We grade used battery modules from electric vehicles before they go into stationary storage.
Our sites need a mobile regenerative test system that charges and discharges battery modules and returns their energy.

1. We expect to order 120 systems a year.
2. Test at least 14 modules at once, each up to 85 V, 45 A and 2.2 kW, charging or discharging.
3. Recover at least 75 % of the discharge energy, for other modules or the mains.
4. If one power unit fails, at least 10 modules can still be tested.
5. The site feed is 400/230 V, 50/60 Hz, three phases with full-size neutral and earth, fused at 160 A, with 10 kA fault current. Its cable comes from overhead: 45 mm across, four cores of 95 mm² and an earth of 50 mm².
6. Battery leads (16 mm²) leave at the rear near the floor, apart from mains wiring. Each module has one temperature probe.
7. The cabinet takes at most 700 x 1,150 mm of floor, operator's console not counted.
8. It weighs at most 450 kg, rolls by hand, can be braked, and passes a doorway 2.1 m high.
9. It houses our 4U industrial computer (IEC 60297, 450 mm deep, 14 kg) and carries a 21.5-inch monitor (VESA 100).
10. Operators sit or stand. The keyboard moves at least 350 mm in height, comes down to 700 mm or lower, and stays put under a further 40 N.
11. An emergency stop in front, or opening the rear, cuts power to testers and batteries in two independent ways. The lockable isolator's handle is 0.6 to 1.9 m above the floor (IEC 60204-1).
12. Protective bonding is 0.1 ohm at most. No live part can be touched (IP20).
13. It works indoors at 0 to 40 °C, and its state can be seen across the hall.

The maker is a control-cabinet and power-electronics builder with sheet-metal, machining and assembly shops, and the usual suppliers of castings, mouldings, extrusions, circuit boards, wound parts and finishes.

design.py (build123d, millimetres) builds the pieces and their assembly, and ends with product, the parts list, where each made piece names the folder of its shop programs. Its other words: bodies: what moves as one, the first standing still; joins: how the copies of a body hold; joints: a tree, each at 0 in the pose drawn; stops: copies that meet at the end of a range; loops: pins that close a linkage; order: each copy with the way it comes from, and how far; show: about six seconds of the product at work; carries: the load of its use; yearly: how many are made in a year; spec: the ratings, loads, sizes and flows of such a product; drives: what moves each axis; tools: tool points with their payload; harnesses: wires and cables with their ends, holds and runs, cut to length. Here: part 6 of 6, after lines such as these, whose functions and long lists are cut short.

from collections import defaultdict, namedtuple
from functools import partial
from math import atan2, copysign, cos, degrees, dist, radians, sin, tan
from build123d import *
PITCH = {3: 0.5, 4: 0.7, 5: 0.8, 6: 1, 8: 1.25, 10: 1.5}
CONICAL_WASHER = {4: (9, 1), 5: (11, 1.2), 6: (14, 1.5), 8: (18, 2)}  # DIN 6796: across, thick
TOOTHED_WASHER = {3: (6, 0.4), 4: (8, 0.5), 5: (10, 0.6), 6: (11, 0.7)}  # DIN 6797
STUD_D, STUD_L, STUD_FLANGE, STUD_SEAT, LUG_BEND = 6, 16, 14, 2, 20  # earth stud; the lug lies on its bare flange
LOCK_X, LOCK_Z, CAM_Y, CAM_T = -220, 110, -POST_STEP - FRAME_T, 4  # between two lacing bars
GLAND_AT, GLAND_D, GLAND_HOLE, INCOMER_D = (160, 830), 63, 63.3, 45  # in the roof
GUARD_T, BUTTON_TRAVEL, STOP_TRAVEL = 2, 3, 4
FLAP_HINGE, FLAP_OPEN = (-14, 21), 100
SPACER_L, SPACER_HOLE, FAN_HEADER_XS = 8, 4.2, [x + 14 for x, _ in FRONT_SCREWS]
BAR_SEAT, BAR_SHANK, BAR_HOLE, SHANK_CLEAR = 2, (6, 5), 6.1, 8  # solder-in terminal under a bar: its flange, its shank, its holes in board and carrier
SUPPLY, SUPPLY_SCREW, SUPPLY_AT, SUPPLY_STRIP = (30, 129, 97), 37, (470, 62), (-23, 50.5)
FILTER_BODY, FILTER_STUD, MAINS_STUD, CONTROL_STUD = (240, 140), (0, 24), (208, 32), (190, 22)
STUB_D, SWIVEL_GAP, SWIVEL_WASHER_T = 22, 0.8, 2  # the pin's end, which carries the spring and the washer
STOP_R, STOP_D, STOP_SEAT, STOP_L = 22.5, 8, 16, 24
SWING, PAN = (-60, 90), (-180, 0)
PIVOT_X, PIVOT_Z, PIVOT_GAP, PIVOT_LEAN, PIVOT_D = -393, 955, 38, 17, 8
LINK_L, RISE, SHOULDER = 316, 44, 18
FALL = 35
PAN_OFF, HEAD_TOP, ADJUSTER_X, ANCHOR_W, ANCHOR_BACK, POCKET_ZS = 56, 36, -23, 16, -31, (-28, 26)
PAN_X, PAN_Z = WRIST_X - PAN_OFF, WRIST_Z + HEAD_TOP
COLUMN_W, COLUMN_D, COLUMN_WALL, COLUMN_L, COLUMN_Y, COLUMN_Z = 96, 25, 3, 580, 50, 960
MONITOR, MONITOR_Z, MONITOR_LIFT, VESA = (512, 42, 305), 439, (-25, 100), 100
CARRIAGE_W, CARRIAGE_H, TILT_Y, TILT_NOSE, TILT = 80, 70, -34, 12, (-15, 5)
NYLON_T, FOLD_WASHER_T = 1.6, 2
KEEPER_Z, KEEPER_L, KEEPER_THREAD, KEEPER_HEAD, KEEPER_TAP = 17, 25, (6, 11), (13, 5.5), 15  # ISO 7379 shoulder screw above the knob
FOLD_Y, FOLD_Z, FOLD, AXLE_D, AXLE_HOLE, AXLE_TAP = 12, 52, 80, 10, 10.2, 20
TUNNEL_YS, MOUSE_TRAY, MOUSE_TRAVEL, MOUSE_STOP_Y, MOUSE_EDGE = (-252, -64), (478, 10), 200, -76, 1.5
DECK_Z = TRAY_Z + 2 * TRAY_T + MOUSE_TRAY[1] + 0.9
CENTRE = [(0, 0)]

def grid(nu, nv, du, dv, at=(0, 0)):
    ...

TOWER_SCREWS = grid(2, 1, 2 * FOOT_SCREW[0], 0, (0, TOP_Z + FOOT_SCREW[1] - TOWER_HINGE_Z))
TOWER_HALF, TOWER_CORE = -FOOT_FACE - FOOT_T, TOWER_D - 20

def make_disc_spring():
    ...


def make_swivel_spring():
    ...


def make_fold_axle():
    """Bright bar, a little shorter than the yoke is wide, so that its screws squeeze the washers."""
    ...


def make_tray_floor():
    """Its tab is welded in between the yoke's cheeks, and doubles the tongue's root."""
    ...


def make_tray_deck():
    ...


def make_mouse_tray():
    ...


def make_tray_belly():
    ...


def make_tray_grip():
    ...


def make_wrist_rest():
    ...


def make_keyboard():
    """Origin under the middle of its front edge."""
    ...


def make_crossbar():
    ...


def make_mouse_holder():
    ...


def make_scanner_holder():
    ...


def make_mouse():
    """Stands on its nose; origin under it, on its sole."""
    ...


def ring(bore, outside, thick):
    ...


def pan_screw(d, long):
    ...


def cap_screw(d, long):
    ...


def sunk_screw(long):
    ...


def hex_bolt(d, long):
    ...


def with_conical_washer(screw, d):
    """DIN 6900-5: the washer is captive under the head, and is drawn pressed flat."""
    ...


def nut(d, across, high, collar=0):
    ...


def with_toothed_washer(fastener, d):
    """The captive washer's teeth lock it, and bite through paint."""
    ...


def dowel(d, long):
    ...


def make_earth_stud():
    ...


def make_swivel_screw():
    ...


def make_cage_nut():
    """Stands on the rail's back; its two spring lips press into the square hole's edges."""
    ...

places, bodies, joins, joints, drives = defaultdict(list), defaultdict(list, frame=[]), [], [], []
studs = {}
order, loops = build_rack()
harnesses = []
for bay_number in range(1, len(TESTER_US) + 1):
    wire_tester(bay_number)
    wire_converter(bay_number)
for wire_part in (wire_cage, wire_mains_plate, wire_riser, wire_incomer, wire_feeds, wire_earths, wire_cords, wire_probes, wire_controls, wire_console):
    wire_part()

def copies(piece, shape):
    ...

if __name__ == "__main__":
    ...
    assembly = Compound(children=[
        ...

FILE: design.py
        *copies("Fold axle", make_fold_axle()),  # Fold axle
        *copies("Tray floor", make_tray_floor()),  # Tray floor
        *copies("Tray deck", make_tray_deck()),  # Tray deck
        *copies("Mouse tray", make_mouse_tray()),  # Mouse tray
        *copies("Tray belly", make_tray_belly()),  # Tray belly
        *copies("Tray grip", make_tray_grip()),  # Tray grip
        *copies("Wrist rest", make_wrist_rest()),  # Wrist rest
        *copies("Keyboard", make_keyboard()),  # Keyboard
        *copies("Crossbar", make_crossbar()),  # Crossbar
        *copies("Mouse holder", make_mouse_holder()),  # Mouse holder
        *copies("Scanner holder", make_scanner_holder()),  # Scanner holder
        *copies("Mouse", make_mouse()),  # Mouse
        *copies("Cage nut", make_cage_nut()),  # Cage nut
        *copies("Swivel washer", ring(6.4, 35, SWIVEL_WASHER_T)),  # Swivel washer
        *copies("Swivel spring", make_swivel_spring()),  # Swivel spring
        *copies("Rack screw", pan_screw(6, 16)),  # Rack screw
        *copies("Frame screw", pan_screw(5, 10)),  # Frame screw
        *copies("Screw M4x12", pan_screw(4, 12)),  # Screw M4x12
        *copies("Fan screw", pan_screw(4.8, 13)),  # Fan screw
        *copies("Screw M3x8", pan_screw(3, 8)),  # Screw M3x8
        *copies("Case screw", pan_screw(3, 6)),  # Case screw
        *copies("Board screw", pan_screw(3, 16)),  # Board screw
        *copies("Guide screw", sunk_screw(12)),  # Guide screw
        *copies("Holder screw", sunk_screw(8)),  # Holder screw
        *copies("Handle screw", cap_screw(4, 10)),  # Handle screw
        *copies("Track bolt", cap_screw(5, 8)),  # Track bolt
        *copies("Pan block bolt", cap_screw(6, 40)),  # Pan block bolt
        *copies("Adjuster screw", cap_screw(6, 80)),  # Adjuster screw
        *copies("Bracket bolt", cap_screw(8, 25)),  # Bracket bolt
        *copies("Tilt bolt", cap_screw(8, 100)),  # Tilt bolt
        *copies("Swivel screw", make_swivel_screw()),  # Swivel screw
        *copies("Castor bolt", hex_bolt(8, 14)),  # Castor bolt
        *copies("Fold bolt", with_conical_washer(hex_bolt(6, 16), 6)),  # Fold bolt
        *copies("Clamp screw", with_conical_washer(pan_screw(4, 20), 4)),  # Clamp screw
        *copies("Bar screw", with_conical_washer(pan_screw(4, 12), 4)),  # Bar screw
        *copies("Module screw", with_conical_washer(pan_screw(4, 14), 4)),  # Module screw
        *copies("Link bolt", with_conical_washer(hex_bolt(5, 10), 5)),  # Link bolt
        *copies("Adjuster nut", nut(6, 10, 5.2, 1.8)),  # Adjuster nut
        *copies("Tilt nut", nut(8, 13, 6.8, 2.4)),  # Tilt nut
        *copies("Tilt washer", ring(8.4, 16, NYLON_T)),  # Tilt washer
        *copies("Fold washer", ring(10.5, 20, FOLD_WASHER_T)),  # Fold washer
        *copies("Disc spring", make_disc_spring()),  # Disc spring
        *copies("Main earth screw", with_conical_washer(hex_bolt(8, 12), 8)),  # Main earth screw
        *copies("Earth screw", with_conical_washer(hex_bolt(6, 10), 6)),  # Earth screw
        *copies("Lock screw", with_toothed_washer(pan_screw(5, 10), 5)),  # Lock screw
        *copies("Earth nut", with_toothed_washer(nut(6, 10, 5.2), 6)),  # Earth nut
        *copies("Bonding screw", with_toothed_washer(pan_screw(3, 6), 3)),  # Bonding screw
        *copies("Rail screw", with_toothed_washer(pan_screw(4, 12), 4)),  # Rail screw
        *copies("Earth stud", make_earth_stud()),  # Earth stud
        *copies("Stop pin", dowel(STOP_D, STOP_L)),  # Stop pin
        *copies("Anchor pin", dowel(PIVOT_D, ANCHOR_W)),  # Anchor pin
    ])


# ======== Product ========

STEEL, PLATE, GALVANISED, COPPER = "steel DC01", "mild steel S235", "galvanised steel DX51D", "copper ETP"
BOLT_STEEL, ALLOY_STEEL, BRONZE = "bolt steel 23MnB4", "alloy steel 42CrMo4", "bronze CuAl10"
BLOCK, PROFILE, SHEET_ALU, LAMINATE = "aluminium 6061-T6", "aluminium 6063-T6", "aluminium 5052-H32", "GPO-3 laminate"
SLATE, PALE, WHITE, SILVER, ZINC = "#5d646e paint", "#dcdee2 paint", "#e4e6ee paint", "#bcc0cb paint", "zinc steel"
BLACK, GREY, IVORY, SILVER_PLASTIC, RED, MASK = "black plastic", "grey plastic", "#eceef4 plastic", "#bcc0cb plastic", "#a03a30 plastic", "#1d6b3a plastic"
EPOXY = "dark grey plastic"
HINGE = "weld-on lift-off flag hinge 12 x 70 with a stop at 120 degrees"
LOCK = "quarter-turn wing lock with key, M22"
ISOLATOR = "door-coupling rotary handle for a 6 mm shaft, padlockable, M22"
CASTOR = "swivel castor 76 mm with side brake, plate 70 x 95, 250 kg"
LAMP = "pilot lamp 22 mm, white LED, 24 V 0.5 W"
BUTTON = "push button switch 22 mm with flap guard, 24 V 3 A"
STOP = "emergency stop switch 22 mm with guard, twist release, two opening contacts, 24 V 3 A"
TOWER = "signal tower 57 mm on a folding pole, three LED lights, 24 V 4 W"
FAN_UNIT = "axial fan 80 x 80 x 38, brushless motor with ball bearings and tachometer, 24 V 12 W, 6000 rpm"
COMPUTER = "industrial computer 4U with drive door, 230 V 300 W"
GAS_SPRING = "gas spring 10/22 with friction piston, 1000 N, holds 200 N either way, stroke 60, with eyes"
DISPLAY = "LCD monitor 21.5 inch, VESA 100, 230 V 25 W"


def made(material, finish):
    return {"material": material, "finish": finish}


def bought(name, finish, grams, material, threads=None):
    return {"bought": name, "finish": finish, "grams": grams, "material": material} | ({"threads": threads} if threads else {})


def thread(male, d, pitch, start, end):
    return {"male": male, "d": d, "pitch": pitch, "from": list(start), "to": list(end)}


def tapped(d, points, axis, start, end):
    k = "xyz".index(axis)
    return [thread(False, d, PITCH[d], (*p[:k], start, *p[k:]), (*p[:k], end, *p[k:])) for p in points]


def washer_screw(head, d, long, grams, washer="conical"):
    _, thick = {"conical": CONICAL_WASHER, "toothed": TOOTHED_WASHER}[washer][d]
    return bought(f"{head} screw with captive {washer} lock washer, DIN 6900 M{d} x {long}", ZINC, grams, BOLT_STEEL, [thread(True, d, PITCH[d], (0, 0, 0), (0, 0, thick - long))])


DEVICE_THREAD = thread(True, 22, 1.5, (0, 0, 0), (0, 18, 0))
PIECES = {
    "Floor": made(STEEL, SLATE),
    "Castor pad": made(PLATE, SLATE),
    "Front post": made(STEEL, SLATE),
    "Rear post": made(STEEL, SLATE),
    "Side beam": made(STEEL, SLATE),
    "Depth member": made(STEEL, SLATE),
    "Cross beam": made(STEEL, SLATE),
    "Arm upright": made(PLATE, SLATE),
    "Lacing bar": made(STEEL, SLATE),
    "Roof": made(STEEL, SLATE),
    "Left side": made(STEEL, SLATE),
    "Arm panel": made(STEEL, SLATE),
    "Right side": made(STEEL, SLATE),
    "Rear door": made(STEEL, SLATE),
    "Entry plate": made(STEEL, SLATE),
    "Rack rail": made(GALVANISED, ZINC),
    "Support angle": made(GALVANISED, ZINC),
    "Vent panel 2U": made(STEEL, PALE),
    "Vent panel 3U": made(STEEL, PALE),
    "Control panel": made(STEEL, PALE),
    "Hinge pin leaf": bought(HINGE, SLATE, 45, PLATE),
    "Hinge socket leaf": bought(HINGE, SLATE, 40, PLATE),
    "Lock housing": bought(LOCK, "chrome", 45, "zinc", [thread(True, 22, 1.5, (0, 0, 0), (0, -18, 0))]),
    "Lock knob": bought(LOCK, BLACK, 45, "zinc", [thread(False, 5, 0.8, (0, CAM_Y - CAM_T + 0.2, 0), (0, CAM_Y + 7, 0))]),
    "Lock cam": bought("cam 42 mm for a quarter-turn lock, square 8", ZINC, 25, PLATE),
    "Door interlock": bought("inductive safety sensor M12, 24 V, two outputs", "nickel", 40, "brass C360", [thread(True, 12, 1, (0, 0, 0), (0, -40, 0))]),
    "Interlock nut": bought("sensor lock nut M12 x 1", "nickel", 4, "brass C360", [thread(False, 12, 1, (0, 0, 0), (0, 0, 4))]),
    "Mains gland": bought("cable gland M63 x 1.5 for 40-48 mm", BLACK, 160, "PA6", [thread(True, GLAND_D, 1.5, (0, 0, 0), (0, 0, -14))]),
    "Gland nut": bought("gland lock nut M63 x 1.5", BLACK, 18, "PA6", [thread(False, GLAND_D, 1.5, (0, 0, 0), (0, 0, 8))]),
    "Brush entry": bought("snap-in brush cable entry 200 x 80 for 2 mm sheet", BLACK, 90, "PA6"),
    "Grommet": bought("open grommet for a 40 mm hole in 1.2 mm sheet", "black rubber", 4, "rubber"),
    "Plate grommet": bought("open grommet for a 40 mm hole in 2 mm sheet", "black rubber", 4, "rubber"),
    "Tower grommet": bought("open grommet for a 10 mm hole in 2 mm sheet", "black rubber", 1, "rubber"),
    "Cable clip": bought("self-adhesive cable clip for 11 mm", IVORY, 2, "PA6"),
    "Castor plate": bought(CASTOR, ZINC, 300, PLATE),
    "Castor fork": bought(CASTOR, ZINC, 520, PLATE),
    "Castor wheel": bought(CASTOR, BLACK, 160, "PA6"),
    "Power lamp": bought(LAMP, "#8c9094 plastic", 22, "PC", [DEVICE_THREAD]),
    "Lamp lens": bought(LAMP, "white plastic", 3, "PC"),
    "Button body": bought(BUTTON, BLACK, 30, "PA6", [DEVICE_THREAD]),
    "Off button": bought(BUTTON, "#d8dadc plastic", 3, "PC"),
    "On button": bought(BUTTON, "#3f7a68 plastic", 3, "PC"),
    "Button guard": bought(BUTTON, "#3a3c42 plastic", 8, "PA6"),
    "Button flap": bought(BUTTON, "clear", 3, "PC"),
    "Stop body": bought(STOP, BLACK, 40, "PA6", [DEVICE_THREAD]),
    "Stop mushroom": bought(STOP, "#e0302a plastic", 18, "PA6"),
    "Stop guard": bought(STOP, "#f6c91e plastic", 20, "PA6"),
    "Ring nut": bought("ring nut M22 x 1.5", BLACK, 3, "PA6-GF30", [thread(False, 22, 1.5, (0, 0, 0), (0, 0, 6))]),
    "Tower foot": made(PLATE, WHITE),
    "Tower hinge": bought(TOWER, "black paint", 110, "aluminium A380", tapped(5, TOWER_SCREWS, "y", -TOWER_HALF, 10 - TOWER_HALF)),
    "Tower pole": bought(TOWER, WHITE, 110, PROFILE),
    "Tower body": bought(TOWER, IVORY, 200, "ABS"),
    "Green light": bought(TOWER, "#3fb87c plastic", 50, "PC"),
    "Amber light": bought(TOWER, "#f8cc48 plastic", 50, "PC"),
    "Red light": bought(TOWER, "#e85858 plastic", 50, "PC"),
    "Mains plate": made(GALVANISED, ZINC),
    "Earth bar": made(COPPER, "copper"),
    "DIN rail": bought("slotted DIN rail 35 x 7.5, 305 long", ZINC, 100, GALVANISED),
    "Short DIN rail": bought("slotted DIN rail 35 x 7.5, 205 long", ZINC, 68, GALVANISED),
    "Mains cover": made("PC V0", "clear"),
    "Riser clamp": bought("rubber-lined cable clamp DIN 3016, 40 x 20", ZINC, 40, GALVANISED),
    "Probe socket": bought("snap-in feed-through header, 16 poles at 3.81, for a plug on either side", "#3f8f5a plastic", 14, "PA6 V0"),
    "Control plate": made(GALVANISED, ZINC),
    "Socket strip": bought("upright socket strip, 16 outlets C13 in two circuits, 230 V 10 A", "black paint", 1900, PROFILE),
    "Main breaker": bought("moulded-case circuit breaker and isolator, 4 poles, all protected, 400 V 160 A at 50 C, 25 kA, with terminal covers, tap-off terminals, rotary drive and 6 mm shaft", IVORY, 1900, "PA6 V0"),
    "Contactor": bought("contactor, 4 poles, 400 V 200 A AC-1, with mirror contact, coil 24 V 4 W", GREY, 2300, "PA6 V0"),
    "Distribution block": bought("distribution block, 4 poles, 200 A, 95 mm2 in, 25 mm2 out", GREY, 700, "PA6 V0"),
    "Branch breaker": bought("circuit breaker to IEC 60947-2, 2 poles, 230 V 63 A at 50 C, 10 kA", IVORY, 250, "PA6 V0"),
    "Control breaker": bought("circuit breaker, one pole and neutral, 230 V 10 A 10 kA", IVORY, 120, "PA6 V0"),
    "Safety relay": bought("safety relay, two channels, three safety contacts and a signal contact, 24 V 2 W", "#f6c91e plastic", 190, "PA6 V0"),
    "Control supply": bought("rail power supply 230 V to 24 V 120 W", "aluminium", 600, SHEET_ALU),
    "Network switch": bought("rail Ethernet switch, 5 ports, 24 V 3 W", "#30507a paint", 250, SHEET_ALU),
    "Control terminals": bought("fifteen rail terminals 2.5 mm2, bridged in two groups", GREY, 160, "PA6 V0"),
    "Control fuses": bought("three rail fuse terminals bridged to a feed terminal, with fuses 5 x 20: T 2 A, F 0.25 A, T 1 A", BLACK, 70, "PA6 V0"),
    "Tester contactor": bought("contactor, 3 poles, 400 V 22 A AC-1, with mirror contact, coil 24 V 4 W", GREY, 290, "PA6 V0"),
    "Mains filter": bought("EMI filter, three phases and neutral, 400 V 200 A, with earth stud", "aluminium", 6500, SHEET_ALU,
                           [thread(True, STUD_D, PITCH[STUD_D], *[(FILTER_BODY[0] / 2 + out, *FILTER_STUD) for out in (STUD_SEAT, STUD_L)])]),
    "Isolator plate": bought(ISOLATOR, "#f6c91e plastic", 45, "PA6", [thread(True, 22, 1.5, (0, 0, 0), (0, -18, 0))]),
    "Isolator handle": bought(ISOLATOR, "#e0302a plastic", 40, "PA6"),
    "Tester tray": made(GALVANISED, ZINC),
    "Tester lid": made(GALVANISED, ZINC),
    "Air baffle": made("PC V0", "clear"),
    "Tester front": made(STEEL, PALE),
    "Tester rear": made(GALVANISED, ZINC),
    "Tester ear": made(GALVANISED, ZINC),
    "Converter tray": made(GALVANISED, ZINC),
    "Converter lid": made(GALVANISED, ZINC),
    "Converter front": made(GALVANISED, ZINC),
    "Fan frame": bought(FAN_UNIT, BLACK, 120, "PBT-GF30 V0"),
    "Fan rotor": bought(FAN_UNIT, BLACK, 60, "PBT-GF30 V0"),
    "Fan guard": bought("wire finger guard 80 mm", "chrome", 15, PLATE),
    "Light pipe": bought("light pipe, six ways of 4 mm at 10", "#7fa08e plastic", 2, "PC"),
    "Insulating film": made("PC V0", BLACK),
    "Board bearer": made(LAMINATE, RED),
    "Coil rest": made(LAMINATE, RED),
    "Bar carrier": made(LAMINATE, RED),
    "Channel board": made("FR4", MASK),
    "Converter board": made("FR4", MASK),
    "Processor board": made("FR4", MASK),
    "Front board": made("FR4", MASK),
    "Board spacer": bought("solder-in spacer M3 x 8", "tin", 1.5, "brass C360", tapped(3, CENTRE, "y", 0, SPACER_L)),
    "Channel heat sink": made(PROFILE, "aluminium"),
    "Converter heat sink": made(PROFILE, "aluminium"),
    "Thermal pad": bought("self-adhesive insulating thermal pad 64 x 32 x 0.3, 4 kV", "#c9a0a8 plastic", 1.5, "silicone"),
    "Transistor": bought("SiC MOSFET 650 V 120 A 15 milliohm, TO-247", BLACK, 6, "copper"),
    "Clamp bar": made(BLOCK, "aluminium"),
    "Bridge module": bought("SiC full bridge module 650 V 100 A, insulated base with phase-change thermal paste printed on, pins in line", BLACK, 75, "copper"),
    "Choke core": made("powder core iron", EPOXY),
    "Choke winding": made("copper winding", "copper"),
    "Transformer core": made("ceramic ferrite MnZn", EPOXY),
    "Primary winding": made("copper winding", "copper"),
    "Transformer barrier": made("insulation winding", "#d9b23a plastic") | {"flexible": True},
    "Secondary winding": made("copper winding", "copper"),
    "Power terminal": bought("push-in board terminal block, 2 poles at 15, 25 mm2, 101 A", BLACK, 45, "brass C360"),
    "Bar terminal": bought("solder-in threaded terminal M4, flange 12, 100 A", "tin", 2.4, "brass C360", tapped(4, CENTRE, "z", BAR_SEAT, -BAR_SHANK[1])),
    "Plus bar": made(COPPER, "tin"),
    "Minus bar": made(COPPER, "tin"),
    "Converter bar": made(COPPER, "tin"),
    "Bus link": made(COPPER, "tin"),
    "Bar bushing": made(LAMINATE, RED),
    "Link guard": made("PC V0", "clear"),
    "Auxiliary supply": bought("enclosed power supply 230 V to 24 V 100 W", "aluminium", 340, SHEET_ALU, tapped(3, grid(2, 1, 2 * SUPPLY_SCREW, 0), "x", 0, -6)),
    "Mains inlet": bought("snap-in appliance inlet C14, 250 V 10 A", BLACK, 9, "PA6 V0"),
    "Cage shell": made(STEEL, PALE),
    "Cage left side": made(STEEL, PALE),
    "Cage right side": made(STEEL, PALE),
    "Cage lid": made(STEEL, PALE),
    "Cage rail": made(PROFILE, "aluminium"),
    "Slot cover": made(SHEET_ALU, PALE),
    "Cage handle": made("stainless steel 304", "stainless steel"),
    "Card guide": bought("card guide 280 long for 1.6 mm boards", GREY, 7, "PA6 V0"),
    "Controller card": made("FR4", MASK),
    "Logger card": made("FR4", MASK),
    "Backplane": made("FR4", MASK),
    "Card socket": bought("card edge socket 2 x 30 at 2.54", BLACK, 12, "phosphor bronze"),
    "Rocker switch": bought("snap-in rocker switch 21 x 15, 250 V 6 A", BLACK, 4, "PA6 V0"),
    "Computer": bought(COMPUTER, PALE, 14000, STEEL),
    "Computer filter": bought(COMPUTER, "#8a8a88 plastic", 5, "PP"),
    "Computer ports": bought(COMPUTER, BLACK, 10, "PA6"),
    "Drive door": bought(COMPUTER, PALE, 260, STEEL),
    "Drive window": bought(COMPUTER, "#2e2923 plastic", 60, "acrylic"),
    "Drive lock": bought(COMPUTER, "nickel", 20, "zinc"),
    "Wall bracket": made(BLOCK, WHITE),
    "Knuckle": made(BLOCK, WHITE),
    "Upper link": made(BLOCK, WHITE),
    "Lower link": made(SHEET_ALU, WHITE),
    "Pivot screw": made(ALLOY_STEEL, ZINC),
    "Friction screw": made(ALLOY_STEEL, ZINC),
    "Upper bush": made(BRONZE, "bronze"),
    "Lower bush": made(BRONZE, "bronze"),
    "Link pin": made("stainless steel 303", "stainless steel"),
    "Arm head": made(BLOCK, WHITE),
    "Spring anchor": made(PLATE, ZINC),
    "Gas spring tube": bought(GAS_SPRING, "black paint", 210, PLATE),
    "Gas spring rod": bought(GAS_SPRING, "chrome", 110, "steel C45"),
    "Friction washer": made("acetal (POM)", BLACK),
    "Pressure washer": made("acetal (POM)", BLACK),
    "Swivel pin": made("stainless steel 303", "stainless steel"),
    "Swivel bush": bought("flanged plain bush 25 x 28 x 21.5, steel-backed, PTFE-lined", "tin", 24, STEEL),
    "Pan block": made(BLOCK, WHITE),
    "Column": made(PROFILE, WHITE),
    "Column cap": made("ABS", IVORY),
    "Track plate": made(SHEET_ALU, WHITE),
    "Guide strip": made("acetal (POM)", BLACK),
    "Carriage": made(BLOCK, "aluminium"),
    "Keeper screw": bought("shoulder screw ISO 7379, 8 x 25, M6", "blackened steel", 17, ALLOY_STEEL, [thread(True, 6, 1, (0, 0, 0), (0, 0, -KEEPER_THREAD[1]))]),
    "Keeper spring": made("spring steel", "steel"),
    "Keeper washer": {"bought": "NYLON M8"},
    "Monitor bracket": made(STEEL, WHITE),
    "Clamp knob": bought("star knob 40 with long hub 16 x 34 and stud M8 x 20", BLACK, 60, PLATE, [thread(True, 8, 1.25, (0, 0, 0), (0, -20, 0))]),
    "Monitor": bought(DISPLAY, "#2b2d33 plastic", 2300, "ABS", tapped(4, grid(2, 2, VESA, VESA), "y", 0, -11)),
    "Screen": bought(DISPLAY, "#3a4250 plastic", 400, "glass"),
    "Tray yoke": made(SHEET_ALU, SILVER),
    "Fold axle": made("stainless steel 303", "stainless steel"),
    "Tray floor": made(SHEET_ALU, SILVER),
    "Tray deck": made(SHEET_ALU, SILVER),
    "Mouse tray": made("HDPE", SILVER_PLASTIC),
    "Tray belly": made("ABS", "#b4b3ab plastic"),
    "Tray grip": made("PETG", SILVER_PLASTIC),
    "Wrist rest": bought("self-adhesive wrist rest 457 long", SILVER_PLASTIC, 160, "foam"),
    "Keyboard": bought("wireless keyboard with receiver and two AAA cells, 3 V 0.01 W", "#34363c plastic", 550, "ABS"),
    "Crossbar": made(SHEET_ALU, WHITE),
    "Mouse holder": made("ABS", IVORY),
    "Scanner holder": made("ABS", IVORY),
    "Mouse": bought("wireless mouse with an AA cell, 1.5 V 0.02 W", "#2b2d36 plastic", 85, "ABS"),
    "Cage nut": bought("cage nut M6, spring clip for a 9.5 square", ZINC, 4, "spring steel", tapped(6, CENTRE, "z", 0, 6)),
    "Swivel washer": bought("large washer 6.4 x 35 x 2", ZINC, 15, PLATE),
    "Swivel spring": bought("disc spring washer 34.6 x 22.4 x 0.5, 1.2 high, 110 N", "blackened steel", 2.1, "spring steel") | {"flexible": True},
    "Rack screw": {"bought": "ISO7045 M6x16"},
    "Frame screw": {"bought": "ISO7045 M5x10"},
    "Screw M4x12": {"bought": "ISO7045 M4x12"},
    "Fan screw": {"bought": "TAPPING 4.8x13"},
    "Screw M3x8": {"bought": "ISO7045 M3x8"},
    "Case screw": {"bought": "ISO7045 M3x6"},
    "Board screw": {"bought": "ISO7045 M3x16"},
    "Guide screw": {"bought": "ISO10642 M3x12"},
    "Holder screw": {"bought": "ISO10642 M3x8"},
    "Handle screw": {"bought": "ISO4762 M4x10"},
    "Track bolt": {"bought": "ISO4762 M5x8"},
    "Pan block bolt": {"bought": "ISO4762 M6x40"},

    "Adjuster screw": bought("socket cap screw M6 x 80, threaded to the head, with an adhesive patch for its nut", "blackened steel", 17, ALLOY_STEEL, [thread(True, 6, 1, (0, 0, 0), (0, 0, -80))]),
    "Bracket bolt": {"bought": "ISO4762 M8x25"},
    "Tilt bolt": {"bought": "ISO4762 M8x100"},
    "Swivel screw": {"bought": "ISO7380 M6x12"},
    "Castor bolt": bought("hexagon screw M8 x 14 with a locking patch, DIN 267-28", ZINC, 10, BOLT_STEEL, [thread(True, 8, PITCH[8], (0, 0, 0), (0, 0, -14))]),
    "Fold bolt": washer_screw("self-locking hexagon", 6, 16, 7),
    "Clamp screw": washer_screw("pan head", 4, 20, 3.1),
    "Bar screw": washer_screw("pan head", 4, 12, 2.5),
    "Module screw": washer_screw("pan head", 4, 14, 2.7),
    "Link bolt": washer_screw("hexagon", 5, 10, 3.5),
    "Adjuster nut": {"bought": "ISO7040 M6"},
    "Tilt nut": {"bought": "ISO7040 M8"},
    "Tilt washer": {"bought": "NYLON M8"},
    "Fold washer": {"bought": "NYLON M10"},
    "Disc spring": bought("disc spring washer 31.5 x 16.3 x 0.8, 1.85 high, 680 N", "blackened steel", 3.6, "spring steel") | {"flexible": True},
    "Main earth screw": washer_screw("hexagon", 8, 12, 13),
    "Earth screw": washer_screw("hexagon", 6, 10, 6),
    "Lock screw": washer_screw("pan head", 5, 10, 3.2, "toothed"),
    "Earth nut": bought("hexagon nut M6 with captive toothed lock washer", ZINC, 2.8, BOLT_STEEL, tapped(6, CENTRE, "z", 0, TOOTHED_WASHER[6][1] + 5.2)),
    "Bonding screw": washer_screw("pan head", 3, 6, 0.8, "toothed"),
    "Rail screw": washer_screw("pan head", 4, 12, 2, "toothed"),
    "Earth stud": bought("weld stud for earthing, M6 x 16 with a flange of 14", "stainless steel", 5.5, "stainless steel 304", [thread(True, STUD_D, PITCH[STUD_D], (0, 0, STUD_SEAT), (0, 0, STUD_L))]),
    "Stop pin": bought("hardened dowel pin ISO 8734, 8 m6 x 24", "steel", 9.4, "bearing steel 100Cr6"),
    "Anchor pin": {"bought": "ISO2338 8x16"},
}


def fans_at(angle):
    return {drive["joint"]: angle for drive in drives}


# Supplies and what they feed
#   400/230 V, 96 A on L1 (106 A on low mains), up to 150 A on the neutral: gland in the roof, 160 A main breaker with its handle on the door, riser cable,
#       200 A contactor, filter and distribution block; 95 mm2.
#   230 V, 48 A (53 A on low mains): a 63 A branch breaker to each converter's terminal (L1, L2, L3, L1); 25 mm2.
#   200 V DC, 52 A: 80 A fuse, converter bars, bus links, plus and minus bars of the tester below, a 20 A fuse on each channel; copper 12 x 5, the links 12 x 3.
#   0-100 V DC, 50 A: a 63 A fuse and a DC relay in each pole. The user's battery leads end in keyed, screwed plugs, are tied to the lacing bars, pass outside
#       the mains cover into the trough and leave by the brush entry.
#   230 V, 10 A: control breaker (ahead of the contactor), socket strip, cords to control supply, computer, monitor and cage, and through the tester contactor to the testers.
#   24 V, 5 A: control supply to lamp, buttons, stop, door interlock, safety relay and network switch; 0.75 mm2. ENABLE comes from the door interlock's second output, through stop and off button. The relay's other contacts have fuses before them:
#       T 2 A for the contactor's coil, F 0.25 A for STOPPED, T 1 A for the tester contactor's coil.
#   24 V, 2.5 A at most: a tester's auxiliary supply to its boards and three fans; a converter's board to its three; the cage's to cards and tower.
#   Temperature probes: the user's leads plug into the two sockets on the control plate; two screened cables go on to the backplane.
#   Earth: the bar stands on three studs of the frame; 50 mm2 from the supply, 25 mm2 to filter and mains plate, 16 mm2 to testers and converters, 6 mm2 to control plate,
#       sides, roof and door; the cage by its cord, and its rails, lid and covers by toothed washers.
product = {
    "name": "Regenerative battery module test system",
    "yearly": 120,
    "pieces": {name: entry if "bought" in entry else {"folder": name.lower().replace(" ", "_"), **entry} for name, entry in PIECES.items()},
    "bodies": dict(bodies),
    "joins": joins,
    "joints": joints,
    "loops": loops,
    "stops": [{"joint": name, "at": at, "between": pair} for name, limits, pair in (
        ("arm swing", SWING, ["Knuckle-1", "Stop pin-1"]),
        ("arm lift", (-RISE - FALL, 0), ["Upper link-1", "Knuckle-1"]),
        ("pan", PAN, ["Pan block-1", "Stop pin-2"]),
        ("monitor height", MONITOR_LIFT[:1], ["Clamp knob-1", "Track plate-1"]),
        ("monitor height", MONITOR_LIFT[1:], ["Keeper screw-1", "Track plate-1"]),
        ("monitor tilt", TILT, ["Monitor bracket-1", "Carriage-1"]),
        ("mouse tray", (-MOUSE_TRAVEL, MOUSE_TRAVEL), ["Mouse tray-1", f"Rack screw-{len(places['Rack screw'])}"]),
        ("tray fold", (0, FOLD), ["Tray yoke-1", "Crossbar-1"])) for at in limits],
    "drives": drives,
    "harnesses": harnesses,
    "tools": [{"on": "Tray deck-1", "at": [PAN_X, COLUMN_Y + FOLD_Y + sum(TUNNEL_YS) / 2, COLUMN_Z + FOLD_Z + DECK_Z], "payload_kg": 2.2}],
    "carries": [{"on": ["Tray deck-1"], "newtons": 50}],
    "order": order,
    "show": [
        {"move": {"on flap": FLAP_OPEN}, "seconds": 0.4},
        {"move": {"on button": BUTTON_TRAVEL}, "seconds": 0.2},
        {"move": {"on button": 0, **fans_at(720)}, "light": True, "seconds": 0.8, "steady": True},
        {"move": {"on flap": 0, "arm lift": -70, "mouse tray": -MOUSE_TRAVEL, "monitor tilt": -12, "drive door": 90, **fans_at(2160)}, "seconds": 1.5, "steady": True},
        {"move": {"arm swing": 70, "pan": -70, "monitor height": 80, "door lock": 90, **fans_at(3240)}, "seconds": 1.2, "steady": True},
        {"move": {"rear door": 110, "arm lift": -20, "drive door": 0, **fans_at(4320)}, "seconds": 1.2, "steady": True},
        {"move": {"rear door": 0, "arm swing": 0, "pan": 0, "arm lift": 0, "mouse tray": 0, "monitor tilt": 0, "monitor height": 0, **fans_at(5400)}, "seconds": 1.3, "steady": True},
        {"move": {"emergency stop": STOP_TRAVEL, "door lock": 0}, "seconds": 0.3},
    ],
    "spec": {
        "size": [1235, 1285, 2397],
        "grams": 380000,
        "volts": 400, "amps": 96, "hz": 50, "ka": 10, "bil_kv": 4, "watts": 40000, "watts_lost": 4000, "cooling": "AF", "ip": 20,
        "swap": {"pull": [0, -1, 0], "grip": "Tester ear-1", "release": "four rack screws, the bus links, the plugs and the battery leads", "live": False, "tools": True},
        "mates": [["Vent panel 3U-1", "rack 19"], ["Monitor bracket-1", "VESA 100"], ["DIN rail-1", "DIN rail"], ["Branch breaker-1", "DIN foot"],
                  ["Control panel-1", "22 mm hole"], ["Roof-1", "gland hole M63"], [studs["converter 1"], "stud M6"]],
    },
}
